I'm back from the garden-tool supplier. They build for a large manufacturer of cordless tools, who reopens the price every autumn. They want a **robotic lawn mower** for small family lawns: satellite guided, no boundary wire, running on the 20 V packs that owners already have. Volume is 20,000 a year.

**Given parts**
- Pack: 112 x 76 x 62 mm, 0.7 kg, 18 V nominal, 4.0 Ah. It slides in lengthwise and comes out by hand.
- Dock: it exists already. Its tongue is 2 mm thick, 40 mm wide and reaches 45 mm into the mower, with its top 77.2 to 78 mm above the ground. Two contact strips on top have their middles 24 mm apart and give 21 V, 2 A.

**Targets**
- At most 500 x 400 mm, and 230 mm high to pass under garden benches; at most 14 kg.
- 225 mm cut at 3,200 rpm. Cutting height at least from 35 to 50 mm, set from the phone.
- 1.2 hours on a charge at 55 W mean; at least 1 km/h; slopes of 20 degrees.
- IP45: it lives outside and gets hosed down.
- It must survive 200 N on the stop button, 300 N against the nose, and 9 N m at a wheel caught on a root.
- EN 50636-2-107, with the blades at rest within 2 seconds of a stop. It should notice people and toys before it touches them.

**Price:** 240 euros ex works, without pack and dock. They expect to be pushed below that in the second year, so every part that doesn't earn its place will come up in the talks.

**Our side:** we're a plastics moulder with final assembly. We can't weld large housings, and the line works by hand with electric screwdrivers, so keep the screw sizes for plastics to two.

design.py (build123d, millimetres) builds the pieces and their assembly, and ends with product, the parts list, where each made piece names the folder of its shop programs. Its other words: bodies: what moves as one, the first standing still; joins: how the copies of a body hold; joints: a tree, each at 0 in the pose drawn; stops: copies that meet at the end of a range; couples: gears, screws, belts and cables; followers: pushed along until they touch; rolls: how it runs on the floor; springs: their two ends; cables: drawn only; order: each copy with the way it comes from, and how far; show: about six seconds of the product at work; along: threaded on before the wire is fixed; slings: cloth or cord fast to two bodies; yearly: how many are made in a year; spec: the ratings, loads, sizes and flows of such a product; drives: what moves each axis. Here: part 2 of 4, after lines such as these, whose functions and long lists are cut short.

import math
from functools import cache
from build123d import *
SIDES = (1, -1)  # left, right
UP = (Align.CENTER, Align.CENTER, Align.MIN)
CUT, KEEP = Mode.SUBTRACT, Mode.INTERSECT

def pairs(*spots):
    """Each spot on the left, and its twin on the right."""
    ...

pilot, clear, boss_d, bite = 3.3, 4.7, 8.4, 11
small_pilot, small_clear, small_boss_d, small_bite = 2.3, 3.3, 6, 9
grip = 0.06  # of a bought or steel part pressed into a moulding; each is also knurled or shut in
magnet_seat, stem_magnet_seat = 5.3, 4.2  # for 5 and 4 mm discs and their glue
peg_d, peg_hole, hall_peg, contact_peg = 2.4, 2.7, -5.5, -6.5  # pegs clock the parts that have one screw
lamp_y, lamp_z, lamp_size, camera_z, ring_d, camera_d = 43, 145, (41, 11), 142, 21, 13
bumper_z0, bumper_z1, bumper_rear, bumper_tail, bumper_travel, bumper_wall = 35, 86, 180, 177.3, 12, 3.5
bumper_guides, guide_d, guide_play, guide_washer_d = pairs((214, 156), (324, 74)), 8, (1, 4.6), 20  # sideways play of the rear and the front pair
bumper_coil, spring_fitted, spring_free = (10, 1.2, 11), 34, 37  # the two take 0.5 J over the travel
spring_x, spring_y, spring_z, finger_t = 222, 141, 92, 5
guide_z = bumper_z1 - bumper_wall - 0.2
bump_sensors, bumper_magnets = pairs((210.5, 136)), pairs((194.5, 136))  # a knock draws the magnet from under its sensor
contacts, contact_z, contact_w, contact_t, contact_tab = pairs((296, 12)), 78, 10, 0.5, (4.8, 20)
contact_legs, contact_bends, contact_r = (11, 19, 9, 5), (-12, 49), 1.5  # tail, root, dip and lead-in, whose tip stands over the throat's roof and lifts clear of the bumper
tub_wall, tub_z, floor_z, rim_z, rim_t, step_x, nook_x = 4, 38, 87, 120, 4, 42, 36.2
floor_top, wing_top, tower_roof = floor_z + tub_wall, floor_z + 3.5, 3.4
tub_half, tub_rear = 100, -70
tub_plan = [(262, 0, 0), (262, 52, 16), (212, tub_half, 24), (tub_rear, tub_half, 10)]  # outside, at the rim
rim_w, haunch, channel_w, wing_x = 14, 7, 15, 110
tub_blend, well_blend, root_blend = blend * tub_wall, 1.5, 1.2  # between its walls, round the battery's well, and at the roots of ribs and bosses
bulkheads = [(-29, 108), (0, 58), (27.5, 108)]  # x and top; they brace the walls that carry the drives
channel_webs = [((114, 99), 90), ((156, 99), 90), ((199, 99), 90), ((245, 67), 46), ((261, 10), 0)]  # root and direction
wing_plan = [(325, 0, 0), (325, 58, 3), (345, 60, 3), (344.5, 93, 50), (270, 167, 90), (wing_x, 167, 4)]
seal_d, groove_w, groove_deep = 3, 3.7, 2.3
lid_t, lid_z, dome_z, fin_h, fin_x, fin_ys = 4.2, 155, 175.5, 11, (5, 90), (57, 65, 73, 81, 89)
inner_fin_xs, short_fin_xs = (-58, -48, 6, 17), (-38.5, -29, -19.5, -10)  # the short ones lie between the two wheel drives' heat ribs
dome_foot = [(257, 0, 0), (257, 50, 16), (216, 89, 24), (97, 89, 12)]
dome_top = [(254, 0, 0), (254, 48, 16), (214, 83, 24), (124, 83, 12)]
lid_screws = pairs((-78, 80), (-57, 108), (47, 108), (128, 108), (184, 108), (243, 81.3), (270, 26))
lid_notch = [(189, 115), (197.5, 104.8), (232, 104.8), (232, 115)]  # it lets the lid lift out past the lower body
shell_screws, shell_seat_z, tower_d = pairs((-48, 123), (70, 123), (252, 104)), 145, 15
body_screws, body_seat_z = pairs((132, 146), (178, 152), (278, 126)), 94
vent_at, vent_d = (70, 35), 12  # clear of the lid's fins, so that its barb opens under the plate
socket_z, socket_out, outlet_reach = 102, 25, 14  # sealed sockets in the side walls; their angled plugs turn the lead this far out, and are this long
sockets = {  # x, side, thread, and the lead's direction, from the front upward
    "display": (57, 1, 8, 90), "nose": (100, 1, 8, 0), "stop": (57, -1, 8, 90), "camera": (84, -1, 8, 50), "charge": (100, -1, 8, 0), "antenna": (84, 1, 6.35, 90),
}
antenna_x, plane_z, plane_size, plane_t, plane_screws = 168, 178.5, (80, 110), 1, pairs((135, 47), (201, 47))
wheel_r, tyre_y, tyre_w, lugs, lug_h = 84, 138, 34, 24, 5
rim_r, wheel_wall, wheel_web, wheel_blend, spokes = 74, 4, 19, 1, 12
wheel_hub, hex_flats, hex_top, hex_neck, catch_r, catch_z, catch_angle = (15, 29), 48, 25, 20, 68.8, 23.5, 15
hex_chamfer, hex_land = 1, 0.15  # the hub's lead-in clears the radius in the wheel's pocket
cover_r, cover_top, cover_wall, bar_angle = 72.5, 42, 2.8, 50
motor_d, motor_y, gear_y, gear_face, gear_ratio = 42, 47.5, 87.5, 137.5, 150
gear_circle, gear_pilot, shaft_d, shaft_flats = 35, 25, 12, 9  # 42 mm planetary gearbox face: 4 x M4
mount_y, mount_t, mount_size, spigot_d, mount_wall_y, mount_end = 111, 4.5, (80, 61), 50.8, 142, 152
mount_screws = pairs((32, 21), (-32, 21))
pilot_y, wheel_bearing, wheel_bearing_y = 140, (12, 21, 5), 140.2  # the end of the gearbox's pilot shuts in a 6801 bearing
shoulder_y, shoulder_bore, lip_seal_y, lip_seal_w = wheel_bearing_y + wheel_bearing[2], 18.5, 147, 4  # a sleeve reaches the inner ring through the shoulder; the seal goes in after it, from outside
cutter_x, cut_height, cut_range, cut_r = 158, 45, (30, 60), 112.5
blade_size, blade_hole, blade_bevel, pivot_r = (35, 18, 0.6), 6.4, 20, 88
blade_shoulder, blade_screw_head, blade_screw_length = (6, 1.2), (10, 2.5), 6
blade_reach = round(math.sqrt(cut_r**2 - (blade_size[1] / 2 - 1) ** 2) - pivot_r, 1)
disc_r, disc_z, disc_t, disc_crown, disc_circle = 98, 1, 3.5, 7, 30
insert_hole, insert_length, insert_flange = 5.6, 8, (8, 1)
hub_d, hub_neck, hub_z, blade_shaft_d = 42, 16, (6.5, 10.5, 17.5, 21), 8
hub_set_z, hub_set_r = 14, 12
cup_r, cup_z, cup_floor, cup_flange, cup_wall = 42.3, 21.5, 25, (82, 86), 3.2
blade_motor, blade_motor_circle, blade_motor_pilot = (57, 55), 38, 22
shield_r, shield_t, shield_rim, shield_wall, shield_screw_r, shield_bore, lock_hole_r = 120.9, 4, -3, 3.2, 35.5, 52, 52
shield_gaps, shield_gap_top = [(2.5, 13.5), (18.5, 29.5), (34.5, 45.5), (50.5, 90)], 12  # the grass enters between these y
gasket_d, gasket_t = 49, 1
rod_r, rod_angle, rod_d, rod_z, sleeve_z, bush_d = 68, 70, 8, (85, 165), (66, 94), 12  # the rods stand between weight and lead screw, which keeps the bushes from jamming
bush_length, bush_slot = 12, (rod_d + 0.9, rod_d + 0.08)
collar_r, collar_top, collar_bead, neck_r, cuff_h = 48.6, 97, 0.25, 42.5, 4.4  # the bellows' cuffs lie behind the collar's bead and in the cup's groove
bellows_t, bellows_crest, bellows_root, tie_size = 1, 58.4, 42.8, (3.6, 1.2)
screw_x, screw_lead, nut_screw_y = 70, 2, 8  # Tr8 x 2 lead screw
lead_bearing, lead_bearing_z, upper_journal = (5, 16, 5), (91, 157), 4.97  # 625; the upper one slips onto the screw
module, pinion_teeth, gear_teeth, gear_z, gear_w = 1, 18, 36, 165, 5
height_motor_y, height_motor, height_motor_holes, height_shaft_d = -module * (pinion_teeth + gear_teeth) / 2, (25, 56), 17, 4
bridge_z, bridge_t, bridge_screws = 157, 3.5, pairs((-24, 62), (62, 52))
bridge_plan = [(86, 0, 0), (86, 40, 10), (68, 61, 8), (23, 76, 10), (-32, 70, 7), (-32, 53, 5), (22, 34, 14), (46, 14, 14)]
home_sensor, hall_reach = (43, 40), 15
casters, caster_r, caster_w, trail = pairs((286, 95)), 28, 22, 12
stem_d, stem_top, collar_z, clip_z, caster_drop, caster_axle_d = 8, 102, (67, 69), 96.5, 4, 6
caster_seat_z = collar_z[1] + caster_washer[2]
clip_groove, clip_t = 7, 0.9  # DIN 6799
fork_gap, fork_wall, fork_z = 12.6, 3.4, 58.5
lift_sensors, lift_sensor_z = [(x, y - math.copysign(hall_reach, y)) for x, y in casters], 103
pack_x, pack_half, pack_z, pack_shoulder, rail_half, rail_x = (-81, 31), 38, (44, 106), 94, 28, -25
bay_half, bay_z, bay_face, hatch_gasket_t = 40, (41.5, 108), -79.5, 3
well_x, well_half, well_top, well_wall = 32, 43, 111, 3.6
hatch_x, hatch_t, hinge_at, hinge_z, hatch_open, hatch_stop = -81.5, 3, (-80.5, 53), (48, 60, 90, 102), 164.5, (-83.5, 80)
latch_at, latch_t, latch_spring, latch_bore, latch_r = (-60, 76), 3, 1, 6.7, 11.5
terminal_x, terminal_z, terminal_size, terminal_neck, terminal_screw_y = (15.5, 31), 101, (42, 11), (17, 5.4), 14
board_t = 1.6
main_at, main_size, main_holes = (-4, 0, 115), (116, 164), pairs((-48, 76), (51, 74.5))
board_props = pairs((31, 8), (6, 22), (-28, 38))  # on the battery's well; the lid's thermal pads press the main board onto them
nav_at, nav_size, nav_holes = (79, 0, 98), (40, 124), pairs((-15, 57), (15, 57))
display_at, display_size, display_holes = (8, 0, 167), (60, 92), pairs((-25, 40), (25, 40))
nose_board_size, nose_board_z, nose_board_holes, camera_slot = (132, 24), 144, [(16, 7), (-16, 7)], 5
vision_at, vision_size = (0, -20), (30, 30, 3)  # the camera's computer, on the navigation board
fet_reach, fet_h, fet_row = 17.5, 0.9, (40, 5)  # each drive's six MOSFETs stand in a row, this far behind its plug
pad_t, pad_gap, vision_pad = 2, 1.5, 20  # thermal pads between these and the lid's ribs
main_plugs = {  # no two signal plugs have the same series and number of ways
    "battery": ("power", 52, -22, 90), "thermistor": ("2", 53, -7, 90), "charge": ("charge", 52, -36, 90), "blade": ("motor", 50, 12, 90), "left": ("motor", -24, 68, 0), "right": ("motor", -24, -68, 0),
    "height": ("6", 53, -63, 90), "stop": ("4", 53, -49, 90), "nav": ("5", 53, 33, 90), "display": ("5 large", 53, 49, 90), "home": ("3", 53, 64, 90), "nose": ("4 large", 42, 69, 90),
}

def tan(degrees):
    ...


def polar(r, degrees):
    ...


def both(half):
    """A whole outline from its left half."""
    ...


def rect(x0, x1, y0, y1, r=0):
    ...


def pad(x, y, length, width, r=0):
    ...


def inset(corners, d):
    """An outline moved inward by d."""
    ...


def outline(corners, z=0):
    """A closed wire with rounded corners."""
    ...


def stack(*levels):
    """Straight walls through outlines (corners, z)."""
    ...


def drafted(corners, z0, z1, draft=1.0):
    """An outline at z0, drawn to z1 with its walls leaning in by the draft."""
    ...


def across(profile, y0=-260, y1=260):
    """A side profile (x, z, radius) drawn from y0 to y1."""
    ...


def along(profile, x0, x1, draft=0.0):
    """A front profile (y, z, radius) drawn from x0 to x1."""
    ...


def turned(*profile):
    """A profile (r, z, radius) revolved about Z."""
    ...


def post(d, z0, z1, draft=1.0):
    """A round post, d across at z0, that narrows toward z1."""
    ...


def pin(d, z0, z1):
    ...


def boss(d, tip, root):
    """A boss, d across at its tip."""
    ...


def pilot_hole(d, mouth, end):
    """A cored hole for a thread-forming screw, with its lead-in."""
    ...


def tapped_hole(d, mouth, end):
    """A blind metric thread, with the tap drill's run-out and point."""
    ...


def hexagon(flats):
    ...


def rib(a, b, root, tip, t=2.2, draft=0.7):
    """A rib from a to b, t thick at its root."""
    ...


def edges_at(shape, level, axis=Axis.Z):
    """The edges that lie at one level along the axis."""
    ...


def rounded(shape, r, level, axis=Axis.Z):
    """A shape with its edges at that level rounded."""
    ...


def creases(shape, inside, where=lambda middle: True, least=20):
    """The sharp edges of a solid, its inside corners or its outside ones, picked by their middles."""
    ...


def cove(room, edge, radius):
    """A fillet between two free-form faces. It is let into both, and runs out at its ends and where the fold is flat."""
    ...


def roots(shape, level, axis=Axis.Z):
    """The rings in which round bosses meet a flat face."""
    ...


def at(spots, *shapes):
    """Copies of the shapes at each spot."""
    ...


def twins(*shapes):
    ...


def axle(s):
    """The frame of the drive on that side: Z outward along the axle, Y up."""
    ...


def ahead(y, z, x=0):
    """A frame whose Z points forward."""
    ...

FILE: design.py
# ================================================================ Chassis
def basin(depth, top=rim_z):
    """The sealed tub as a solid: deep at the rear for motors and battery, raised over the cutter."""
    with BuildPart() as p:
        add(drafted(inset(both(tub_plan), depth - (top - rim_z) * tan(1)), top, tub_z + depth))
        add(across([(step_x - depth - 1, 30), (400, 30), (400, floor_z + depth), (step_x - depth, floor_z + depth, 2 + depth)]), mode=CUT)
        fillet(creases(p.part, False, lambda m: m.Z < rim_z - 1), tub_blend + 0.75 * (tub_wall - depth))
        nook = drafted(inset(both([(60, 0, 0), (60, well_half + 24, 0), (nook_x, well_half, 0)]), -depth), floor_z + depth, 30, -0.7)  # room for the shield's rim
        add(nook if depth else rounded(nook, root_blend, floor_z), mode=CUT)
        if depth == tub_wall:
            fillet(creases(p.part, False, lambda m: tub_z + 10 < m.Z < floor_z - 10), well_blend)
    return p.part


def rim_plan(grow):
    return inset(both(tub_plan), -grow)


def rimmed(r):
    """The tub with its rim, and this radius under the rim."""
    with BuildPart() as p:
        add([basin(0), drafted(rim_plan(rim_w), rim_z - rim_t, rim_z)])
        fillet(creases(p.part, True, lambda m: m.Z > floor_top), r)
    return p.part


def cutter(spots):
    """Spots that are measured from the cutter's axis."""
    return [(cutter_x + x, y) for x, y in spots]


def rods():
    return pairs(polar(rod_r, rod_angle))


def lift_pegs():
    return [(x, y + math.copysign(1, y) * hall_peg) for x, y in lift_sensors]


def contact_tabs():
    return [(x - contact_legs[0], y) for x, y in contacts]


def pillar(foot, top, grow=0.0):
    """The outside of a pillar that is cored from below and takes a screw from above."""
    return post(10 + 2 * grow, top + grow, foot, -1.6)


def pillar_core(foot, top):
    return post(4.6, top - bite - 4, foot - 1, -1.6)


def pillars():
    """Where each pillar of the tub stands, from where to where, and its screw's pilot hole."""
    under_board = [(main_at[0] + x, y) for x, y in main_holes]
    return [(spot, floor_z, bridge_z, pilot) for spot in cutter(bridge_screws)] + [(spot, floor_z if spot[0] > step_x else tub_z, main_at[2], small_pilot) for spot in under_board]


def towers():
    """Hollow towers in which a screw goes up into the shell or the lower body: spot, foot, top."""
    return [(spot, floor_z if spot[0] > wing_x else rim_z - rim_t, shell_seat_z) for spot in shell_screws] + [(spot, floor_z, body_seat_z) for spot in body_screws]


def spring_tunnel(grow):
    """It is longer than the free spring."""
    r = bumper_coil[0] / 2 + 0.5
    return twins(drafted(inset(rect(spring_x - 0.15, spring_x + spring_fitted + finger_t + 0.5, spring_y - r, spring_y + r, 1), -grow), floor_z, spring_z + r + grow))


def bay_outline(grow):
    return inset(rect(-bay_half, bay_half, *bay_z, 4), -grow)


def well(grow=0.0):
    """The room of the battery: it is walled off from the sealed tub, and its floor falls toward the mouth."""
    return rounded(along(bay_outline(0.15 + grow), bay_face - 1, well_x + grow, 0.6), well_blend, well_x + grow, Axis.X)


def well_rails():
    """The pack slides on two ribs, and its tower runs into two rails."""
    y, lip = rail_half + 0.2, pack_shoulder + 6.75
    rail = [(y - 3.7, lip - 4), (y + 4, lip - 4), (y + 4, well_top - 1), (y, well_top - 1), (y, lip), (y - 3.7, lip)]
    levels = (rail, well_x + 0.5), (inset(rail, 0.45), rail_x + 6), (inset(rail, 1.3), rail_x)
    return twins(Plane.YZ * stack(*levels), Plane.YZ * stack((rect(18, 22, tub_z + 1, pack_z[0]), well_x + 0.5), (rect(19, 21, tub_z + 1, pack_z[0]), tub_rear - 3)))


def terminal_holes():
    """The terminal block's neck and screws pass the well's front wall."""
    return [along(pad(0, terminal_z, terminal_neck[0] + 0.5, terminal_neck[1] + 0.5, 2), well_x - 1, nook_x + 1), *(ahead(s * terminal_screw_y, terminal_z) * pin(3.4, well_x - 1, nook_x + 1) for s in SIDES)]


def socket_place(name):
    """On the outer face of the tub's side wall: Z points outward, X the way the lead leaves."""
    x, s, _, angle = sockets[name]
    (level, down), (forward, up) = polar(1, 1), polar(1, angle)
    out = Vector(0, s * level, -down)
    return Plane((x, s * (tub_half - (rim_z - socket_z) * tan(1)), socket_z), x_dir=Vector(forward, s * down * up, level * up), z_dir=out).location


def socket_holes(s):
    """Each has a flat on the side where the lead leaves, which clocks its socket and keeps it from turning."""
    frame = lambda x, forward, up: Plane((x, 0, socket_z), x_dir=(forward, 0, up), z_dir=(0, s, 0)).location
    return [frame(x, *polar(1, angle)) * flatted(d + 0.3, tub_half - tub_wall - 2, tub_half + 60) for x, side, d, angle in sockets.values() if side == s]


def motor_pad():
    """Collar, screw bosses and ribs on the tub's wall, in the frame of an axle."""
    root = tub_half - tub_wall + 0.6
    return [boss(spigot_d + 7.6, mount_y, root + 1), *at(mount_screws, boss(boss_d, mount_y, root + 1)),
            *(rib(Vector(x, y) * 0.72, Vector(x, y) * 0.93, root + 1, mount_y - 0.5, 2.6) for x, y in mount_screws)]


def motor_seat():
    """The bore for a motor mount's spigot; the O-ring sits in its mouth."""
    bore, seat = spigot_d / 2 + 0.1, spigot_d / 2 + 1.6
    return turned((0, 90), (bore, 90), (bore + 0.12, mount_y - 2.8), (seat, mount_y - 2.8), (seat, mount_y + 1), (0, mount_y + 1))


def hinge_lugs():
    (x, y), (_, z0, z1, _) = hinge_at, hinge_z
    eye = drafted(rect(x - 3.8, 0, y - 3.9, y + 3.9, 3.7), 0, rim_z, 0)
    return [along(rect(y - 3.9, y + 3.9, z, z + 4), tub_rear + 3, x - 4, 0.6) & eye for z in (z0 + 0.25, z1 - 4.25)]


def make_tub():
    under = rim_z - rim_t
    with BuildPart() as apron:  # the outer wall of the double-walled front, and the wing that carries casters, bumper and lower body
        add(rounded(drafted(rim_plan(channel_w + tub_wall), rim_z, floor_z, -1), tub_wall, rim_z))
        add(drafted(both(wing_plan), floor_z, wing_top))
        fillet(creases(apron.part, True, lambda m: abs(m.Z - wing_top) < 0.01 and m.X > wing_x + 1), tub_blend)
        add(rounded(drafted(rim_plan(channel_w), under, floor_z - 1, -1), tub_blend, under), mode=CUT)
        add(across([(-200, 0), (wing_x, 0), (wing_x, floor_z), (wing_x + 2.4, 130), (-200, 130)]), mode=CUT)
    with BuildPart() as bay:
        add(well())
        add(well_rails(), mode=CUT)
        fillet(creases(bay.part, False, lambda m: m.Z > pack_z[1] and rail_x < m.X < terminal_x[0]), tub_wall / 4)  # the rails' roots
    with BuildPart() as room:
        add(basin(tub_wall, rim_z + 1))
        add(drafted(rect(tub_rear - 5, well_x + well_wall, -well_half, well_half, 3), well_top, tub_z + 1, -0.6), mode=CUT)
        fillet(creases(room.part, False, lambda m: m.Z < rim_z and m.X < well_x - 7), well_blend)
        add(twins(*(rib((x, well_half - 1.5), (x, tub_half), tub_z + 2, top, 2.8, 0.6) for x, top in bulkheads)), mode=CUT)
        for x, top in bulkheads:
            fillet(creases(room.part, False, lambda m: abs(m.X - x) < 1.5 and m.Z < top - 0.1 and abs(m.Y) > well_half - 1), root_blend)
        add([cove(room.part, e, tub_blend) for e in edges_at(room.part, floor_top) if e.center().X < nook_x and e.length > well_half], mode=CUT)
        add(at(cutter(rods()), boss(14, sleeve_z[0] + cut_range[0], floor_z)), mode=CUT)
        add(Pos(cutter_x + screw_x, 0) * boss(lead_bearing[1] + 6, lead_bearing_z[0] + lead_bearing[2], floor_z), mode=CUT)
        add([Pos(*spot) * pillar(foot, top) for spot, foot, top, _ in pillars()], mode=CUT)
        fillet(roots(room.part, floor_top) + roots(room.part, tub_z + tub_wall), root_blend)
        add(Pos(cutter_x, 0) * boss(2 * collar_r, collar_top, floor_z), mode=CUT)  # the bellows' cuff reaches its root
        add(Pos(cutter_x, 0) * turned((0, collar_top), (collar_r, collar_top), (collar_r + collar_bead, collar_top - 0.7), (collar_r + collar_bead, collar_top - 1.2), (collar_r, collar_top - 1.9), (0, collar_top - 1.9)), mode=CUT)
        add(at([(nav_at[0] + x, y) for x, y in nav_holes], boss(small_boss_d, nav_at[2], floor_z)), mode=CUT)
        add(at(board_props, boss(4, main_at[2], well_top - 1)), mode=CUT)
        add(twins(*(rib(*cutter([polar(collar_r + 9, a), polar(r, a)]), floor_z + 2, floor_top + 4, 2.6) for a, r in ((22, 112), (rod_angle, 105), (130, 100)))), mode=CUT)
    with BuildPart() as p:
        add([rimmed(tub_blend), rimmed(haunch) - across(rect(-17, 17, floor_z, rim_z)), apron.part])  # the larger radius backs the seal's groove, but for over the motors' collars
        add(along(bay_outline(3.2), tub_rear + 8, bay_face))
        fillet(creases(p.part, True, lambda m: m.X < tub_rear + 6 and abs(m.Y) < bay_half + 5), well_blend)
        add(twins(*(rib(root, Vector(root) + Vector(polar(channel_w + 3, angle)), under + 1, floor_z + 1, 2.8, 0.6) for root, angle in channel_webs)))
        gusset = rib((0, tub_half - 2), (0, tub_half + 20), under + 1, 80, 3.4) & along([(tub_half - 2, 86), (tub_half + 17, under), (tub_half + 17, rim_z), (tub_half - 2, rim_z)], -5, 5)
        add(twins(*at([(x, 0) for x, _ in shell_screws[::2] if x < wing_x], gusset)))
        add([drafted(pad(x, y * 0.96, tower_d + 3, tower_d + 11, 8), under, rim_z) for x, y in shell_screws if x < wing_x])
        add([Pos(*spot) * post(tower_d + 1, foot + 1, top, 1.2) for spot, foot, top in towers()] + at(lid_screws, boss(boss_d, rim_z - bite - 2, rim_z - 1)))
        fillet(roots(p.part, wing_top), root_blend)
        add(at(casters, boss(bush_d + 6, caster_seat_z + 2, floor_z + 1)) + twins(*(Pos(*casters[0]) * rib(polar(9, a), polar(18, a), floor_z + 1, wing_top + 4.5, 2.8) for a in (-20, 50, 120, 215))))
        fillet(roots(p.part, floor_z), 0.8)  # what the casters' springs leave room for
        add(at(bumper_guides, pin(guide_d, guide_z, floor_z + 1), boss(guide_washer_d - 2, bumper_z1 + 0.2, floor_z + 1), boss(boss_d, floor_z + 8, floor_z + 1)) + spring_tunnel(2.8))
        add([Pos(*spot) * pillar(foot, top) for spot, foot, top, _ in pillars()] + at(cutter(rods()), boss(14, rod_z[0] - 2, floor_z + 1)))
        add(twins(Pos(*lift_sensors[0]) * drafted(pad(0, hall_peg / 2, small_boss_d, small_boss_d - hall_peg, 2.9), lift_sensor_z, floor_z + 1, -1)) + at(bump_sensors, boss(small_boss_d, floor_z - 5, floor_z + 1)))
        add(at(contacts, boss(small_boss_d + 1, contact_z, floor_z + 1), rib((0, 0), (contact_peg - 2, 0), floor_z + 1, contact_z, 3.2), Pos(contact_peg, 0) * post(peg_d, contact_z + 1, contact_z - 1.5)))
        add([axle(s) * shape for s in SIDES for shape in motor_pad()])
        add([ahead(*latch_at) * boss(11, bay_face + latch_spring, tub_rear + 3), ahead(*latch_at) * pin(latch_bore - 0.3, bay_face - latch_t, bay_face + latch_spring)])
        add(hinge_lugs() + [rib(hatch_stop, (tub_rear + 3, hatch_stop[1]), under + 1, hinge_z[1], 3)])  # the open hatch lies against this rib
        add(room.part, mode=CUT)
        add(drafted(rim_plan(groove_w / 2), rim_z + 1, rim_z - groove_deep, 2) - drafted(rim_plan(-groove_w / 2), rim_z + 2, rim_z - 5, -2), mode=CUT)
        add([Pos(cutter_x, 0) * post(2 * collar_r - 6.4, floor_z - 1, collar_top + 1), bay.part] + terminal_holes() + socket_holes(1) + socket_holes(-1) + spring_tunnel(0), mode=CUT)
        add([Pos(*spot) * shape for spot, foot, top in towers() for shape in (post(tower_d - 5, foot - 1, top - tower_roof, 0.6), pin(clear, top - 5, top + 1))], mode=CUT)
        add([Pos(*spot) * shape for spot, foot, top, hole in pillars() for shape in (pillar_core(foot, top), pilot_hole(hole, top, top - bite))], mode=CUT)
        add(at(lid_screws, pilot_hole(pilot, rim_z, rim_z - bite)) + at(bumper_guides, pilot_hole(pilot, guide_z, floor_z + 8.5)) + [ahead(*latch_at) * pilot_hole(small_pilot, bay_face - latch_t, tub_rear - 1)], mode=CUT)
        add(at([(nav_at[0] + x, y) for x, y in nav_holes], pilot_hole(small_pilot, nav_at[2], nav_at[2] - small_bite)) + at(lift_sensors, pilot_hole(small_pilot, lift_sensor_z, floor_z + 3))
            + at(bump_sensors, pilot_hole(small_pilot, wing_top, floor_z - 3.6)) + at(contacts, pilot_hole(small_pilot, contact_z, wing_top + 0.5)), mode=CUT)
        add(at(lift_pegs(), post(peg_hole, lift_sensor_z, lift_sensor_z - 8, 0.6)) + at([(x - hall_peg, y) for x, y in bump_sensors], pin(peg_hole, floor_z - 1, wing_top + 1)), mode=CUT)
        add(at(casters, chamfered_bore(bush_d, caster_seat_z + 2, wing_top)) + at(cutter(rods()), turned((0, rod_z[0]), ((rod_d - grip) / 2, rod_z[0]), ((rod_d - grip) / 2, 95.5), (rod_d / 2 + 0.6, 96.1), (0, 96.1)))
            + at(cutter([(screw_x, 0)]), bearing_seat(lead_bearing_z[0], 1)) + at(contact_tabs(), drafted(pad(0, 0, 1.6, contact_tab[0] + 1), floor_z - 1, wing_top + 1, 0)) + [Pos(*hinge_at) * pin(3.2, 50, 100)], mode=CUT)
        add([axle(s) * shape for s in SIDES for shape in [motor_seat(), *at(mount_screws, pilot_hole(pilot, mount_y, mount_y - bite))]], mode=CUT)
    return p.part


def chamfered_bore(d, z0, z1, lead=0.5):
    return turned((0, z0), (d / 2 + lead, z0), (d / 2, z0 + 2 * lead), (d / 2, z1 - 2 * lead), (d / 2 + lead, z1), (0, z1))


def bearing_seat(face, way):
    """For a 625 bearing whose outer ring bears at `face`; the inner ring stays free."""
    r, w = (lead_bearing[1] - grip) / 2, lead_bearing[2]
    return turned((0, face - 1.5 * way), (5.8, face - 1.5 * way), (6, face), (r, face), (r, face + (w - 0.5) * way), (r + 0.6, face + (w + 0.1) * way), (0, face + (w + 0.1) * way))


def make_housing_seal():
    path = outline(rim_plan(0), rim_z - groove_deep + seal_d / 2 - 0.35)
    with BuildPart() as p:
        with BuildSketch(Plane(path @ 0, z_dir=path % 0)):
            Circle(seal_d / 2)
        sweep(path=path)
    return p.part


def lid_form(depth):
    with BuildPart() as p:
        add(drafted(inset(both(tub_plan), depth), rim_z - depth, lid_z - depth, 4))
        fillet(p.edges().group_by(Axis.Z)[-1], 5.5 - depth)
        add(stack((inset(both(dome_foot), depth + 0.5), lid_z - 9), (inset(both(dome_top), depth), dome_z - depth)))
    return p.part


def fet_rows():
    """The middle of each drive's row of MOSFETs on the main board, and the direction in which its plug lies."""
    ways = {"left": 90, "right": 270, "blade": 0}
    return {motor: (main_plugs[motor][1] - polar(fet_reach, way)[0], main_plugs[motor][2] - polar(fet_reach, way)[1], way) for motor, way in ways.items()}


def fet_pad_places():
    return [Pos(main_at) * Location((x, y, board_t + fet_h), (0, 0, way - 90)) for x, y, way in fet_rows().values()]


def vision_place(z=0):
    return Pos(nav_at) * Pos(*vision_at, board_t + z)


def heat_ribs():
    """They reach down from the lid to the thermal pads."""
    blade = lambda length, tip: drafted(pad(0, 0, length - 1, tip, 1), pad_gap, 50, -1)
    return [place * blade(fet_row[0], 3.8) for place in fet_pad_places()] + [vision_place(vision_size[2]) * Rot(0, 0, a) * blade(vision_pad, 3.2) for a in (0, 90)]


def lid_casting():
    """The lid is the heat sink of the three drives' bridges, of the camera's computer and of the air in the sealed room."""
    with BuildPart() as room:
        add(lid_form(lid_t))
        add(at(plane_screws, post(small_boss_d, plane_z - 11.5, dome_z, -3)), mode=CUT)
        fins = [(x, tub_half) for x in inner_fin_xs] + [(x, fet_rows()["left"][1] + 0.5) for x in short_fin_xs]
        add([rib((x, -y), (x, y), lid_z - 2, lid_z - lid_t - fin_h, 3.4, 2) for x, y in fins], mode=CUT)
    with BuildPart() as p:
        add(lid_form(0))
        add(drafted(rim_plan(rim_w - 0.5), rim_z, rim_z + lid_t, 1.2))
        add(at(plane_screws, post(small_boss_d, plane_z, dome_z - 1, -3)))
        add(twins(*(rib((fin_x[0], y), (fin_x[1], y), lid_z - 1, lid_z + fin_h, 3.2, 2) for y in fin_ys)))
        gusset = along([(tub_half - 4, rim_z + 1), (tub_half + 11, rim_z + 1), (tub_half + 10, rim_z + 9), (tub_half - 3, lid_z - 6)], -5, 5) & rib((0, tub_half - 8), (0, tub_half + 14), rim_z, lid_z, 3.8, 1.5)
        add(twins(*at([(x, 0) for x in (-38, -20, -2, 16, 34, 71, 90, 109, 146, 164)], gusset)))
        add(twins(drafted(lid_notch, rim_z - 1, rim_z + lid_t + 1, -1.2)), mode=CUT)
        add(room.part, mode=CUT)
        add(at(lid_screws, post(clear, rim_z, rim_z + lid_t, -2)), mode=CUT)
        add([blade & lid_form(lid_t / 2).fuse(pin(400, floor_z, rim_z)) for blade in heat_ribs()])
        add(at([vent_at], post(vent_d, lid_z, lid_z - lid_t, -1.5)), mode=CUT)
    return p.part


def make_lid():
    with BuildPart() as p:
        add(lid_casting())
        add(at(plane_screws, tapped_hole(3, plane_z, plane_z - 8)), mode=CUT)
    return p.part


def make_ground_plane():
    with BuildPart() as p:
        with BuildSketch():
            RectangleRounded(*plane_size, 6)
            with Locations(*((x - antenna_x, y) for x, y in plane_screws)):
                Circle(small_clear / 2, mode=CUT)
        extrude(amount=plane_t)
    return p.part


def make_contact():
    """A leaf that the dock's tongue lifts; its tail rises through the wing as a 4.8 x 0.5 tab for a push-on receptacle."""
    (tail, root, dip, lead), (tab_w, tab_h) = contact_legs, contact_tab
    with BuildPart() as p:
        with BuildSketch(Plane.XZ):
            with BuildLine():
                knee = Vector(root, -contact_t / 2)
                low = knee + Vector(polar(dip, contact_bends[0]))
                FilletPolyline((-tail, tab_h), (-tail, -contact_t / 2), knee, low, low + Vector(polar(lead, sum(contact_bends))), radius=contact_r + contact_t / 2)
            trace(line_width=contact_t)
        extrude(amount=contact_w / 2, both=True)
        add(twins(drafted(rect(-tail - 1, 0, tab_w / 2, contact_w), floor_z - contact_z - 3, tab_h + 1, 0)), mode=CUT)
        Hole(small_clear / 2, 2)
        with Locations((contact_peg, 0)):
            Hole(peg_hole / 2, 2)
    return p.part


# ================================================================ Battery bay
def make_hatch():
    x, y = hinge_at
    with BuildPart() as p:
        add(Plane.YZ * stack((bay_outline(6.7), hatch_x - hatch_t), (bay_outline(6.8), x), (bay_outline(6.7), hatch_x + 5)))  # widest at the hinge's axis
        fillet(p.edges().group_by(Axis.X)[0], 2)
        for z0, z1 in (hinge_z[:2], hinge_z[2:]):  # knuckles
            ends = Plane.YZ * stack((rect(0, 70, z0 + 0.25, z1 - 0.25), x - 9), (rect(0, 70, z0, z1), x), (rect(0, 70, z0 + 0.15, z1 - 0.15), x + 5))
            add((Pos(x, y) * pin(7.6, z0, z1)).fuse(drafted(rect(x - 3.3, x, y - 7, y), z0, z1, 0)) & ends)
        add(along(pad(latch_at[0] + 11, latch_at[1], 9, 16, 2), bay_face + 3, bay_face, 1))  # the ear under the latch
        add(along(bay_outline(4.3), hatch_x, hatch_x + 6, -1.5), mode=CUT)
        add(Pos(x, y) * pin(3 - grip, hinge_z[0] - 1, hinge_z[3] + 1), mode=CUT)
    return p.part


def make_hatch_gasket():
    with BuildPart() as p:
        add(drafted(bay_outline(3.8), 0, hatch_gasket_t, 0))
        add(drafted(bay_outline(-0.2), 0, hatch_gasket_t, 0), mode=CUT)
    return p.part


def latch_ramp(grow=0.0):
    """It draws the hatch onto its gasket."""
    return across([(-2, grow - 1), (7, grow + 2), (7, -1.5), (-2, -1.5)], -15, 15) - pin(9.4 - 2 * grow, -2, 3)


def make_latch():
    """A turn button whose flat side lets the hatch pass. A wave spring and the gasket press it out against its washer; Z points out to the rear."""
    with BuildPart() as p:
        add(post(2 * latch_r, 0, latch_t))
        add([drafted(rect(6, 15, -15, 15), -1, 4, -1), latch_ramp()], mode=CUT)
        add(twins(rib((0, 6.4), (0, latch_r - 0.4), 2, 8, 2.8)))
        Hole(latch_bore / 2, 4)
    return p.part


# ================================================================ Drive
def mount_casting(stock=0.0):
    """With stock on the spigot, the gearbox's seat and the bores of bearing and seal, which are turned in one chucking."""
    bore, way, pilot_r, r = wheel_bearing[1] / 2 - stock, shoulder_bore / 2 - stock, gear_pilot / 2 - stock, spigot_d / 2
    draft, face, shoulder, floor = 0.2 * bool(stock), gear_face - stock, shoulder_y - stock, lip_seal_y + stock
    with BuildPart() as p:
        add(turned((r - 2.4, mount_y - 10), (r - 0.6 + stock, mount_y - 10), (r + stock, mount_y - 9), (r + stock + draft, mount_y + 1), (r + 1.4, mount_y + 1), (r + 1.4, mount_y + mount_t), (r + 0.5, mount_wall_y, 3), (13.2, mount_wall_y, 0.5),
                   (12.9, mount_end, 1), (bore + stock + 0.5, mount_end), (bore, mount_end - 0.5 - stock), (bore - draft, floor), (way - draft / 2, floor), (way, shoulder), (bore - draft, shoulder),
                   (bore, pilot_y + 0.5 - stock), (bore + 0.5, pilot_y - stock), (pilot_r - draft / 2, pilot_y - stock), (pilot_r, face + 0.5), (pilot_r + 0.5, face), (motor_d / 2 + 0.9, face)))
        add(drafted(pad(0, 0, *mount_size, 8), mount_y, mount_y + mount_t, 3) - pin(2 * r - 1, mount_y - 1, mount_y + 6))
        with PolarLocations(0, 2):
            add([Rot(0, 0, a) * (rib((r - 0.5, 0), (38, 0), mount_y + 3, mount_y + 21, 3.6, 1.5) & across([(0, mount_y), (37, mount_y), (36.8, mount_y + mount_t + 1), (r, mount_y + 20), (0, mount_y + 20)], -5, 5)) for a in (-14, 14)])
        add(at(mount_screws, post(clear, mount_y, mount_y + 6, -2)) + at(gearbox_screws(), post(4.5, mount_wall_y, gear_face - 1, -1.5)), mode=CUT)
    return p.part


def make_motor_mount():
    return mount_casting()


def shaft_end(grow, z0, z1):
    """The wheel shaft's two flats."""
    return pin(shaft_d + grow, z0, z1) & drafted(pad(0, 0, 20, shaft_flats + grow), z0, z1, 0)


def make_wheel_hub():
    edge = hex_top - hex_chamfer
    with BuildPart() as p:
        add(drafted(hexagon(hex_flats), wheel_hub[0], edge, 0))
        add(drafted(inset(hexagon(hex_flats), hex_land), edge, hex_top, 45))
        add(pin(hex_neck, hex_top, wheel_hub[1]))
        add(shaft_end(0.06, *wheel_hub), mode=CUT)
    return p.part


def catch_windows(z0, z1, grow=0.0):
    """The cover snaps under six ledges; these windows let the mould form them."""
    return [Rot(0, 0, a) * drafted(inset(rect(catch_r - 3.4, catch_r + 0.85, -6.4, 6.4), -grow), z0, z1, 0.5) for a in range(catch_angle, 360, 60)]


def make_wheel():
    """Z runs outward from the tyre's inner face."""
    inner, web, (foot, top) = rim_r - wheel_wall, wheel_web + wheel_wall, wheel_hub
    with BuildPart() as p:
        add(turned((0, wheel_web), (inner + 0.1, wheel_web), (inner + 0.4, 0), *tyre_seat(), (inner + 0.4, tyre_w - 1), (inner + 0.1, web), (0, web)))
        add([drafted(hexagon(hex_flats + 7), web - 1, top), drafted(hexagon(hex_flats + 7), web - 1, foot + 1)])
        with PolarLocations(0, spokes):
            add(rib((26, 0), (inner + 1.5, 0), wheel_web + 1, 1, 3) & across([(26, wheel_web + 2), (26, foot + 1.5), (33, foot + 1.5), (52, 2), (rim_r, 2), (rim_r, wheel_web + 2)], -5, 5))
            add(rib((25, 0), (inner - 5, 0), web - 1, top - 0.5, 2.8))
        add([post(2 * (r + 1.3), root, tip, 0.6) - post(2 * (r - 1.3), root, tip, -0.6) for r, root, tip in ((58, wheel_web + 1, 1), (46, web - 1, top - 0.5))])  # hoops tie the spokes
        fillet(edges_at(p.part, wheel_web) + edges_at(p.part, web), wheel_blend)
        with PolarLocations(0, 6, catch_angle):
            add(drafted(rect(catch_r - 0.1, inner + 1.5, -7.5, 7.5), web - 1, tyre_w - 1.2, 0.6))
        add(catch_windows(wheel_web - 2, catch_z), mode=CUT)
        add([rounded(drafted(hexagon(hex_flats + 0.1), hex_top, foot, -0.5), hex_chamfer, hex_top), pin(hex_neck + 0.2, hex_top, top)], mode=CUT)
    return p.part


def tyre_seat():
    half = tyre_w / 2
    return [(rim_r - 0.4, 0), (rim_r, half - 1.5), (rim_r + 1.2, half - 1.2), (rim_r + 1.3, half), (rim_r + 1.2, half + 1.2), (rim_r, half + 1.5), (rim_r - 0.4, tyre_w - 1)]


def make_tyre():
    base, half = wheel_r - lug_h, tyre_w / 2
    with BuildPart() as lug:  # two staggered rows of blocks
        add(stack((rect(base - 3, wheel_r + 2, -6.2, 6.2, 1), half), (rect(base - 3, wheel_r + 2, -5, 5, 1), tyre_w)))
        add(turned((0, half), (wheel_r, half), (wheel_r - 0.4, tyre_w - 1, 2), (0, tyre_w - 1)), mode=KEEP)
    with BuildPart() as p:
        add(turned(*tyre_seat(), (base - 0.5, tyre_w - 1, 0), (base, half), (base - 0.5, 0)))
        with PolarLocations(0, lugs):
            add([lug.part, Rot(0, 0, 180 / lugs) * lug.part.mirror(Plane.XY.offset(half))])
    return p.part


def hook_angle():
    """Between the cover's X and its first hook."""
    return (catch_angle + bar_angle) % 60


def make_wheel_cover():
    """A shallow dome with one raised bar; its hooks snap under the ledges in the rim, and their ramps let it be prised off."""
    edge, skirt, dome_r, crown = tyre_w - 1, catch_r - 0.2, cover_r - 6, cover_top - 0.6
    rise = crown - edge - 2.6
    sphere = (dome_r**2 + rise**2) / (2 * rise)
    with BuildPart() as p:
        with BuildSketch(Plane.XZ):
            with BuildLine():
                RadiusArc((0, crown), (dome_r, crown - rise), sphere)
                Polyline((dome_r, crown - rise), (cover_r - 5, edge + 3.2), (cover_r - 2, edge + 3), (cover_r, edge + 1.2), (cover_r + 0.1, edge), (skirt, edge), (skirt, catch_z), (skirt + 0.7, catch_z - 0.7),
                         (skirt + 0.7, catch_z - 1.1), (skirt - 0.1, catch_z - 4), (skirt - 1.4, catch_z - 4), (skirt - 1.55, edge - 0.6), (dome_r, crown - rise - cover_wall))
                RadiusArc((0, crown - cover_wall), (dome_r, crown - rise - cover_wall), sphere)
                Line((0, crown), (0, crown - cover_wall))
            make_face()
        revolve(axis=Axis.Z)
        with BuildPart(mode=Mode.PRIVATE) as gaps:  # they leave six hooks of the skirt
            add(pin(2 * cover_r, catch_z - 5, edge - 0.6))
            with PolarLocations(0, 6, hook_angle()):
                add(drafted(rect(50, 80, -6, 6), edge, catch_z - 6), mode=CUT)
        add(gaps.part, mode=CUT)
        with BuildPart(mode=Mode.PRIVATE) as bar:
            add(Rot(0, 0, 180) * drafted([(17, -7, 6.9), (dome_r - 0.5, -7), (dome_r - 0.5, 7), (17, 7, 6.9)], edge, cover_top + 1, 0))
            add(Pos(0, 0, cover_top - crown) * p.part, mode=KEEP)
        add(bar.part)
    return p.part


# ================================================================ Cutter
def make_blade():
    """It swings about the origin; both long edges cut."""
    length, width, t = blade_size
    with BuildPart() as p:
        with BuildSketch():
            with Locations((blade_reach - length / 2, 0)):
                RectangleRounded(length, width, 1)
            Circle(blade_hole / 2, mode=CUT)
        extrude(amount=t)
        add(twins(along([(width / 2, 0.1), (width / 2 + 1, 0.1), (width / 2 + 1, t + 0.1), (width / 2 - t / tan(blade_bevel), t + 0.1)], -length, length)), mode=CUT)
    return p.part

def make_blade_screw():
    """A shoulder screw with M4 thread and a relief; its shoulder seats at z = 0."""
    (shoulder, neck), (head, high), tip = blade_shoulder, blade_screw_head, blade_screw_length
    with BuildPart() as p:
        add(turned((0, tip), (1.6, tip), (2, tip - 0.5), (2, 1.2), (1.5, 1.2), (1.5, 0), (shoulder / 2, 0), (shoulder / 2, -neck), (head / 2, -neck, 0.3), (head / 2, -neck - high, 1), (0, -neck - high)))
        with BuildSketch(Plane.XY.offset(-neck - high)):
            RegularPolygon(1.5, 6, major_radius=False)
        extrude(amount=2, mode=CUT)
    return p.part


def pivots():
    return [polar(pivot_r, a) for a in (0, 120, 240)]


def hub_holes():
    return [polar(disc_circle / 2, a) for a in (60, 180, 300)]


def make_disc():
    low, high = disc_z + disc_t, disc_crown + disc_t
    with BuildPart() as p:
        add(turned((hub_neck / 2 + 0.05, disc_crown), (32, disc_crown, 20), (56, disc_z, 20), (disc_r, disc_z, 1.5), (disc_r + 0.2, low + 3), (disc_r - 2.6, low + 3), (disc_r - 2.7, low + 0.6), (disc_r - 3.3, low), (56.5, low, 20), (32.5, high, 20), (hub_neck / 2 + 0.05, high)))
        add(at(pivots(), boss(12, disc_z + insert_length, disc_z + 1)))
        with PolarLocations(0, 6):
            add(rib((44, 0), (pivot_r - 4, 0), low - 0.5, low + 3.6, 2.4) - turned((0, 0), (58, 0), (57, disc_z + 1), (33, disc_crown + 1), (0, disc_crown + 1)))
        with Locations(*pivots()):
            Hole(insert_hole / 2, 12)
        with Locations(*hub_holes()):
            Hole(2.25, 12)
        with PolarLocations(lock_hole_r, 3, 90):  # a tool locks the disc through one of these and the shield
            Hole(3.5, 12)
    return p.part


def make_hub():
    z0, z1, z2, z3 = hub_z
    bore, neck, rim = blade_shaft_d / 2, hub_neck / 2, hub_d / 2
    with BuildPart() as p:
        add(turned((bore, z0), (neck - 0.5, z0), (neck, z0 + 0.5), (neck, z1), (rim - 0.5, z1), (rim, z1 + 0.5), (rim, z2 - 0.5), (rim - 0.5, z2), (neck, z2), (neck, z3 - 0.5), (neck - 0.5, z3), (bore + 0.4, z3), (bore, z3 - 0.4)))
        with Locations(*hub_holes()):
            Hole(2, 30)  # M4
        add([ahead(0, hub_set_z) * pin(4, 0, rim + 1), ahead(0, hub_set_z) * turned((0, hub_set_r - 0.5), (2.25, hub_set_r + 0.3), (2.25, rim + 1), (0, rim + 1))], mode=CUT)  # M4 set screw on the shaft's flat
    return p.part


def shield_screws():
    return [polar(shield_screw_r, a) for a in range(0, 360, 90)]


def blade_motor_screws():
    return [polar(blade_motor_circle / 2, a) for a in range(45, 360, 90)]


def shield_form(roof=0.0, side=0.0, foot=shield_rim):
    """The guard as a solid, less these walls."""
    edge = lambda z: shield_r - side - (z - shield_rim) * tan(3)
    return turned((0, cup_z - roof), (62, cup_z - roof, 40), (edge(17.5 - roof), 17.5 - roof, 4.5 - side), (edge(foot), foot), (0, foot))


def shield_openings(grow=0.0):
    """The comb in the front of the rim, and the wide gaps in which the casters swing."""
    return twins(*(along(inset([(a - 0.2, shield_rim - 1), (b + 0.2, shield_rim - 1), (b - 1, shield_gap_top, 2), (a + 1, shield_gap_top, 2)], -grow), 60, 130) for a, b in shield_gaps))


def make_shield():
    """The blade guard: its rim reaches 3 below the blades at the sides and the rear, and a collar centres it on the motor cup."""
    with BuildPart() as p:
        add(shield_form())
        add(post(2 * cup_r + 7.4, cup_z - 1, cup_z + 3))
        with PolarLocations(0, 8):
            add(rib((cup_r + 1, 0), (shield_r - 5, 0), 15, cup_z + 2.5, 2.8))
        add([shield_form(shield_t, shield_wall, shield_rim - 1), post(2 * cup_r + 0.7, cup_z, cup_z + 4, -2), *shield_openings()], mode=CUT)
        add([post(shield_bore, cup_z, 0, -1), *at(shield_screws(), post(4.5, cup_z, 0, -1)), Pos(*polar(lock_hole_r, 112.5)) * post(7, cup_z, 0, -1)], mode=CUT)
    return p.part


def cup_form(depth, top):
    return post(2 * (cup_r - depth), cup_z + depth * (cup_floor - cup_z) / cup_wall, top, -1)


def home_magnet():
    return home_sensor[0] - hall_reach, home_sensor[1]


def neck_groove():
    """The seat of the bellows' upper cuff."""
    top = cup_flange[0] - 0.3
    return turned((neck_r, top - 0.1), (neck_r + 2, top), (neck_r + 2, top - cuff_h - 0.2), (neck_r, top - cuff_h - 0.1))


def cup_casting():
    """It carries the blade motor and draws off its heat."""
    (z0, z1), (s0, s1), arm = cup_flange, sleeve_z, Rot(0, 0, rod_angle)
    with BuildPart() as room:
        add(cup_form(cup_wall, 100))
        add([Rot(0, 0, a) * drafted(rect(shield_screw_r - 3.7, cup_r + 3, -3.7, 3.7, 3.6), cup_z + 15, cup_floor - 1, -2) for a in range(0, 360, 90)], mode=CUT)
    with BuildPart() as p:
        add([cup_form(0, z0 + 1), post(2 * cup_r + 2.6, z1 - 1, z1 + 6, 2)])
        add([post(2 * cup_r + 10, z0, z1, 3), *twins(arm * drafted(rect(20, rod_r + 9.5, -9.5, 9.5, 9), z0, z1, 3)), drafted(rect(0, screw_x + 11.5, -12.5, 12.5, 4), z0, z1, 1.2)])
        add(at([home_magnet()], post(12, z0, z1, 3), post(8, s1 - 1, z1 - 1, -2)))
        add(at(rods(), post(bush_d + 5, s0, z0 + 1, -1.5), post(bush_d + 5, s1, z1 - 1, -1.5)))
        add(twins(*(arm * rib((cup_r - 1, y), (rod_r - 5, y), z1 - 1, z1 + 5.5, 2.8, 3) for y in (-5, 5)), rib((cup_r - 1, 3), (screw_x - 8, 3), z1 - 1, z1 + 5.5, 2.8, 3)))
        add(room.part, mode=CUT)
        add(neck_groove(), mode=CUT)
        add(along([(-6, z1), (6, z1), (8, 100), (-8, 100)], -60, -30), mode=CUT)  # for the motor's lead
        add([post(blade_motor_pilot + 0.2, cup_z, cup_floor, -3), post(gasket_d + 1, cup_floor - 0.8 * gasket_t, cup_floor, -3), *at(blade_motor_screws(), post(4.5, cup_z, cup_floor, -3))], mode=CUT)
        add([Pos(screw_x, 0) * post(10.4, z0, z1, -3), *at(pairs((screw_x, nut_screw_y)), post(3.4, z0, z1, -3))], mode=CUT)
        add(Pos(*home_magnet()) * turned((0, z0), (1.25, z0), (1.65, s1 - 3), (magnet_seat / 2, s1 - 3), (magnet_seat / 2 + 0.15, s1 - 1), (0, s1 - 1)), mode=CUT)
        add(at(rods(), turned((0, s0), (6.5, s0), (5.5, s0 + 2), (5, z0), (5.5, s1 - 2), (6.5, s1), (0, s1))) + at(shield_screws(), post(3.1, cup_z, cup_z + 9, 2)), mode=CUT)  # cored, then machined
    return p.part


def make_cup():
    with BuildPart() as p:
        add(cup_casting())
        add(at(rods(), pin(bush_d, *sleeve_z)) + at(shield_screws(), tapped_hole(4, cup_z, cup_z + 9.5)), mode=CUT)
    return p.part


def make_slot_bush():
    """It guides the cup on the right rod; its oblong bore takes up the scatter of the rods' distance."""
    with BuildPart() as p:
        Cylinder(bush_d / 2 + 0.02, bush_length, align=UP)
        with BuildSketch():
            SlotOverall(*bush_slot, 90)
        extrude(amount=bush_length, mode=CUT)
    return p.part


def make_motor_gasket():
    with BuildPart() as p:
        with BuildSketch():
            Circle(gasket_d / 2)
            Circle(blade_motor_pilot / 2 + 0.5, mode=CUT)
            with Locations(*blade_motor_screws()):
                Circle(2.1, mode=CUT)
        extrude(amount=gasket_t)
    return p.part


def bellows_bore():
    """The inner face, from the tub's collar up to the cup. Its two folds are a third longer than the highest cut needs."""
    bead, cup, top = collar_r + collar_bead, neck_r + 1, cut_height + cup_flange[0] - 0.5
    return [(collar_r, floor_top), (collar_r, collar_top - 2.1), (bead, collar_top - 1.4), (bead, collar_top + 0.5, 0.6), (bellows_crest, collar_top + 4, 0.7), (bellows_root, collar_top + 10.5, 1.7),
            (bellows_crest, collar_top + 17, 0.7), (cup, top - cuff_h - 1.6, 1.3), (cup, top - cuff_h + 0.2), (neck_r, top - cuff_h + 0.4), (neck_r, top)]


def bellows_form(grow, below=0.0, above=0.0):
    (r0, z0), *folds, (r1, z1) = bellows_bore()
    wall = inset([(0, z0 - 5), (r0, z0 - 5), *folds, (r1, z1 + 5), (0, z1 + 5)], -grow)[2:-2]
    return turned((0, z0 - below), (r0 + grow, z0 - below), *wall, (r1 + grow, z1 + above), (0, z1 + above))


def make_bellows():
    with BuildPart() as p:
        add(bellows_form(bellows_t))
        add(bellows_form(0, 1, 1), mode=CUT)
    return p.part


def make_bridge():
    """It stands on four pillars, and holds the rods, the lead screw's upper bearing and the height motor."""
    top, stop = bridge_z + bridge_t, sleeve_z[1] + cut_range[1]
    with BuildPart() as p:
        add(drafted(both(bridge_plan), bridge_z, top))
        add(twins(*(rib(a, b, top - 1, top + 3.5) for a, b in (((-17, 66), (19, 67)), ((28, 66), (55, 58)), ((-17, 57), (52, 48.5)), ((53, 45), (60, 8)), ((69, 49), (81, 36))))))
        add(at(rods(), boss(13.5, rod_z[1] + 2.5, top - 1), boss(13.5, stop, bridge_z + 1)))
        for spot, slot in zip(rods(), (0.2, 1.4)):  # the right socket is a slot, which takes up the scatter between the rods
            mouth = pad(*spot, rod_d + 0.26, rod_d + 0.26 + slot, rod_d / 2 + 0.1)
            add(stack((inset(mouth, -0.6), stop - 0.1), (mouth, stop + 0.5), (inset(mouth, 0.1), rod_z[1] + 0.3)), mode=CUT)
        with Locations((screw_x, 0)):
            add(boss(lead_bearing[1] + 5.5, gear_z - 0.8, top - 1))
            add([bearing_seat(lead_bearing_z[1] + lead_bearing[2], -1), pin(11.6, top, gear_z)], mode=CUT)
        with Locations(home_sensor):
            add(boss(small_boss_d, top - 8, bridge_z + 1))
            add([pilot_hole(small_pilot, top, top - 6.8), Pos(-hall_peg, 0) * pin(peg_hole, bridge_z - 1, top + 1)], mode=CUT)
        add(at(bridge_screws, pin(clear, bridge_z - 1, top + 1)) + [Pos(screw_x, height_motor_y) * pin(7.2, bridge_z - 1, top + 1)] + at(height_motor_screws(), pin(3.4, bridge_z - 1, top + 1)), mode=CUT)
    return p.part


def height_motor_screws():
    return [(screw_x + s * height_motor_holes / 2, height_motor_y) for s in SIDES]


def spur(count, thinning=0.07):
    """An involute gear's outline, pressure angle 20."""
    pitch = module * count / 2
    base, root, tip = pitch * math.cos(math.radians(20)), pitch - 1.25 * module, pitch + module
    involute = lambda r: math.degrees(math.tan(a := math.acos(base / r)) - a)
    half = lambda r: 90 / count - math.degrees(thinning / pitch) + involute(pitch) - involute(max(r, base))
    radii, edges = [root + (tip - root) * k / 4 for k in range(5)], []
    for k in range(count):
        a = 360 * k / count
        rising, falling = ([Vector(polar(r, a + s * half(r))) for r in radii[::-s]] for s in (-1, 1))
        following = Vector(polar(root, a + 360 / count - half(root)))
        edges += [Edge.make_spline(rising), Edge.make_three_point_arc(rising[-1], polar(tip, a), falling[0]), Edge.make_spline(falling), Edge.make_three_point_arc(falling[-1], polar(root, a + 180 / count), following)]
    return Face(Wire(edges))


def flatted(d, z0, z1):
    """A shaft end with a flat 0.5 deep."""
    return pin(d, z0, z1) & drafted(rect(-d, d / 2 - 0.5, -d, d), z0, z1, 0)


def gear_bore(shaft, z0, z1):
    """It slides onto the shaft's flat and is bonded there."""
    return flatted(shaft + 0.05, z0, z1)


def geared(count, shaft):
    with BuildPart() as p:
        extrude(spur(count), gear_w, dir=(0, 0, 1))
        add(gear_bore(shaft, -1, gear_w + 1), mode=CUT)
    return p.part


def make_pinion():
    return geared(pinion_teeth, height_shaft_d)


def make_height_gear():
    return geared(gear_teeth, lead_bearing[0])


# ================================================================ Casters, whose wheels trail toward -X
def fork_room():
    return drafted(rect(-60, 40, -fork_gap - 0.15, fork_gap + 0.15), caster_r - 8, fork_z)


def fork_side():
    """It is widest where the legs meet the crown."""
    top, knee = fork_z + 4.5, fork_z + 0.1
    return [(-trail - 7, caster_r - 7, 6), (-trail + 6.5, caster_r - 7, 6), (8.1, knee), (8, top), (-trail - 9.1, top), (-trail - 9.2, knee)]


def make_fork():
    top = fork_z + 3.5
    with BuildPart() as p:
        add(drafted(rect(-trail - 16, 9, -fork_gap - fork_wall - 0.15, fork_gap + fork_wall + 0.15), caster_r - 8, top))
        add(across(fork_side(), -30, 30), mode=KEEP)
        add(fork_room(), mode=CUT)
        add(boss(stem_d + 6.5, collar_z[0], fork_z + 1))
        add([rib((-6, s * 3), (-19, s * 9), top - 1, collar_z[0] - 1.5, 2.6) for s in SIDES])
        add([pin(stem_d - grip, fork_z - 2, collar_z[0] + 1), Pos(-trail, 0, caster_r) * Rot(90, 0, 0) * pin(caster_axle_d + 0.1, -20, 20)], mode=CUT)
    return p.part


def make_caster_wheel():
    """Its axis is Z."""
    half, bore = caster_w / 2, caster_axle_d / 2 + 0.12
    face = [(bore + 0.12, half + 1.2), (bore + 2.9, half + 1.2), (bore + 3.1, 1.5, 0.8), (caster_r - 3.4, 1.5, 0.8), (caster_r - 3.2, half), (caster_r - 0.7, half, 1.5)]
    with BuildPart() as p:
        add(turned((bore, 0), *face, (caster_r, 0), *((c[0], -c[1], *c[2:]) for c in reversed(face))))
        with PolarLocations(0, 6):
            add([rib((bore + 2, 0), (caster_r - 2.5, 0), s, s * (half - 2)) for s in SIDES])
    return p.part


def stem_profile():
    r, z1, (c0, c1) = stem_d / 2, stem_top, collar_z
    return [(r - 0.6, fork_z), (r, fork_z + 0.6), (r, c0), (6.5, c0), (6.5, c1), (r - 0.025, c1), (r - 0.025, clip_z - 0.02), (clip_groove / 2, clip_z - 0.02), (clip_groove / 2, clip_z + clip_t + 0.05), (r - 0.025, clip_z + clip_t + 0.05), (r - 0.025, z1 - 0.5), (r - 0.525, z1)]


def make_caster_stem():
    with BuildPart() as p:
        add(turned((0, fork_z), *stem_profile(), (0, stem_top)))
        add(pin(stem_magnet_seat, stem_top - 2, stem_top), mode=CUT)  # for the magnet of the lift sensor
    return p.part


def axle_sizes():
    """Under the head, the clip's groove and the tip."""
    return -fork_gap - fork_wall - 0.1, fork_gap + fork_wall + 0.2, fork_gap + fork_wall + 3.4


def make_caster_axle():
    head, groove, tip = axle_sizes()
    r = caster_axle_d / 2 - 0.02
    with BuildPart() as p:
        add(turned((0, head - 2), (5, head - 2, 0.5), (5, head), (r, head), (r, groove), (2.5, groove), (2.5, groove + 0.8), (r, groove + 0.8), (r, tip - 0.5), (r - 0.5, tip), (0, tip)))
    return p.part


# ================================================================ Circuit boards
def board(size, holes):
    with BuildPart() as p:
        with BuildSketch():
            RectangleRounded(*size, 3)
            with Locations(*holes):
                Circle(1.6, mode=CUT)
        extrude(amount=board_t)
    return p.part


def make_main_board():
    with BuildPart() as p:
        add(board(main_size, main_holes))
        with Locations(main_plugs["battery"][1:3]), GridLocations(0, 5, 1, 2):  # for the pins of the XT30 plug
            Hole(0.9, 2)
        with Locations((main_plugs["charge"][1] - 0.55, main_plugs["charge"][2])), GridLocations(0, 3.96, 1, 3):  # for the pins of the JST VH header
            Hole(0.85, 2)
    return p.part


def make_navigation_board():
    return board(nav_size, nav_holes)


def make_display_board():
    return board(display_size, display_holes)


def make_nose_board():
    with BuildPart() as p:
        add(board(nose_board_size, nose_board_holes))
        with BuildSketch():  # the camera's lead is laid in from the lower edge
            SlotCenterPoint((0, -nose_board_size[1] / 2), (0, camera_z - nose_board_z), camera_slot)
        extrude(amount=board_t, mode=CUT)
    return p.part


# ================================================================ Bought parts
def plain(*shapes, less=()):
    with BuildPart() as p:
        add(list(shapes))
        if less:
            add(list(less), mode=CUT)
    return p.part


def ring(bore, outside, z0, z1):
    return plain(pin(outside, z0, z1), less=[pin(bore, z0, z1)])


def socket(flats, z0, z1):
    return drafted([corner[:2] for corner in hexagon(flats)], z0, z1, 0)


def pan_screw(d, length, head, high, point):
    body = turned((0, -length), (0.1 * d if point else 0.38 * d, -length), (d / 2, (0.8 if point else 0.12) * d - length), (d / 2, 0), (head / 2, 0), (head / 2, high, 0.4 * high), (0, high))
    return plain(body, less=[drafted(pad(0, 0, *size), high / 2, high, 0) for size in ((0.55 * head, 0.12 * head), (0.12 * head, 0.55 * head))])


def cap_screw(d, length):
    return plain(turned((0, -length), (0.38 * d, -length), (d / 2, 0.12 * d - length), (d / 2, 0), (0.75 * d + 0.5, 0), (0.75 * d + 0.5, d, 0.1 * d), (0, d)), less=[socket(d - 1, 0.45 * d, d)])


def button_screw(length):
    return plain(turned((0, -length), (1.55, -length), (2, 0.5 - length), (2, 0), (3.8, 0), (3.8, 0.4), (2.6, 2.2, 2), (0, 2.2)), less=[socket(2.5, 0.9, 2.2)])


def e_clip(groove, outside, t):
    return plain(pin(outside, 0, t), less=[pin(groove, 0, t), drafted([(0, -0.4 * groove), (outside, -0.5 * groove), (outside, 0.5 * groove), (0, 0.4 * groove)], 0, t, 0)])


def bearing_rings(bore, outside, width):
    between = bore + 0.32 * (outside - bore)
    return ring(bore, between, 0, width), ring(between + 0.1, outside, 0, width)


def make_drive_motor():
    return plain(pin(motor_d, motor_y, gear_y), drafted(rect(-5, 5, 15, 25, 1), motor_y + 3, motor_y + 13, 0) & pin(50, motor_y, gear_y), less=[pin(22, motor_y + 5, gear_y - 5), pin(5.1, motor_y + 1, gear_y)])


def make_drive_rotor():
    return plain(pin(21.2, motor_y + 6, gear_y - 6), pin(5, motor_y + 1.5, gear_y + 3), pin(9, gear_y + 2, gear_y + 10))


def gearbox_screws():
    return [polar(gear_circle / 2, a) for a in range(45, 360, 90)]


def make_gearbox():
    return plain(pin(motor_d, gear_y, gear_face), pin(gear_pilot - 0.04, gear_face, pilot_y),
                 less=[pin(35, gear_y + 1.5, gear_face - 14), pin(10, gear_y, gear_y + 2), pin(shaft_d + 0.06, gear_face - 15, pilot_y), pin(18, gear_face + 1, pilot_y), *at(gearbox_screws(), pin(4, gear_face - 8, gear_face))])


def make_gearbox_output():
    seat, end = tyre_y + wheel_hub[0], tyre_y + wheel_hub[1] - 0.5
    return plain(pin(34, gear_y + 2, gear_face - 14.2), pin(shaft_d, gear_face - 15, seat), shaft_end(0, seat, end), less=[pin(9.4, gear_y, gear_y + 10.5), pin(6, end - 17, end)])


def make_blade_motor():
    d, length = blade_motor
    return plain(turned((0, cup_floor - 2), (blade_motor_pilot / 2, cup_floor - 2), (blade_motor_pilot / 2, cup_floor), (d / 2, cup_floor), (d / 2, cup_floor + length, 3), (0, cup_floor + length)),
                 less=[pin(29, cup_floor + 10, cup_floor + length - 9), pin(10.06, cup_z, cup_floor + length - 2), *at(blade_motor_screws(), pin(4, cup_floor, cup_floor + 8))])


def make_blade_rotor():
    end, top = hub_z[0] + 0.5, cup_floor + blade_motor[1]
    return plain(pin(28, cup_floor + 11, top - 10), pin(10, hub_z[3], top - 3), pin(blade_shaft_d - 0.02, end, hub_z[3]), less=[pin(4, end, end + 11), drafted(rect(3.5, 5, -4, 4), end, hub_z[2] + 1, 0)])


def make_height_motor():
    d, length = height_motor
    return plain(pin(d, -21, 0), pin(d - 0.6, 6 - length, -21), pin(d - 3, -length, 6 - length), pin(7, 0, 2.5), less=[pin(4.06, -8, 2.5), *at([(s * height_motor_holes / 2, 0) for s in SIDES], pin(3, -6, 0))])


def make_lead_screw():
    low, high = lead_bearing_z[0] + lead_bearing[2], lead_bearing_z[1]
    return plain(pin(5, lead_bearing_z[0], low), pin(8, low, high), pin(upper_journal, high, gear_z), flatted(upper_journal, gear_z, gear_z + gear_w))


def make_lead_nut():
    z = cup_flange[0]
    return plain(pin(22, z - 3.5, z), pin(10.2, z - 7, z + 8), less=[pin(8.1, z - 7, z + 8), *at(pairs((0, nut_screw_y)), pin(3, z - 3.5, z))])


def make_guide_rod():
    with BuildPart() as p:
        Cylinder(rod_d / 2, rod_z[1] - rod_z[0], align=UP)
        chamfer(p.edges().filter_by(GeomType.CIRCLE), 0.5)
    return p.part


def make_flange_bush():
    return plain(pin(16, 0, 2), pin(bush_d + 0.04, -8, 0), less=[pin(stem_d + 0.02, -8, 2)])


def make_hall_switch():
    """It senses at hall_reach along X from its screw."""
    return plain(drafted(rect(hall_peg - 2.5, hall_reach + 4, -4.5, 4.5, 1.5), 0, 3.5, 0), Pos(hall_peg, 0) * pin(peg_d, -2, 1), less=[pin(small_clear, 0, 3.5)])


def terminal_blades(grow, x0, x1):
    return [drafted(rect(x0, x1, y - 0.4 - grow, y + 0.4 + grow), pack_shoulder + 3 - grow, pack_z[1] - 2 + grow, 0) for y in (-15, -5, 5, 15)]


def make_battery():
    """A slide pack: ten 18650 cells under a tower with two rails, and a lip to pull it out by."""
    (x0, x1), (z0, z1) = pack_x, pack_z
    with BuildPart() as p:
        add(drafted(rect(x0, x1, -pack_half, pack_half, 7), z0, pack_shoulder, 0))
        fillet(p.edges().group_by(Axis.Z)[0], 4)
        add([drafted(rect(x0 + 3, terminal_x[0], -rail_half + 3.8, rail_half - 3.8, 2), pack_shoulder, z1, 0), drafted(rect(x0 + 3, terminal_x[0], -rail_half, rail_half, 2), pack_shoulder + 6.9, z1, 0)])
        add(terminal_blades(0.05, terminal_x[0] - 14, terminal_x[0]) + [along(rect(-22, 22, 66, 84, 4), x0, x0 + 12), along(rect(-22, 22, 70, 90, 4), x0 + 3, x0 + 12)], mode=CUT)
    return p.part


def make_terminal_block():
    """Its neck and two stand-offs reach through the seal on its front face; the leads are potted in the neck."""
    face, screws = terminal_x[1], [ahead(s * terminal_screw_y, terminal_z) for s in SIDES]
    return plain(along(pad(0, terminal_z, *terminal_size, 2), *terminal_x), along(pad(0, terminal_z, *terminal_neck, 2), face, well_x + well_wall), *(place * pin(5.4, face, well_x) for place in screws),
                 *terminal_blades(0, terminal_x[0] - 12, terminal_x[0]), less=[place * pin(3, well_x - 8, well_x) for place in screws])


def make_terminal_seal():
    edge = pad(0, terminal_z, *terminal_size, 2)
    return plain(along(inset(edge, 1), terminal_x[1], well_x + 0.25), less=[along(inset(edge, 2.4), terminal_x[1], well_x + 1)])
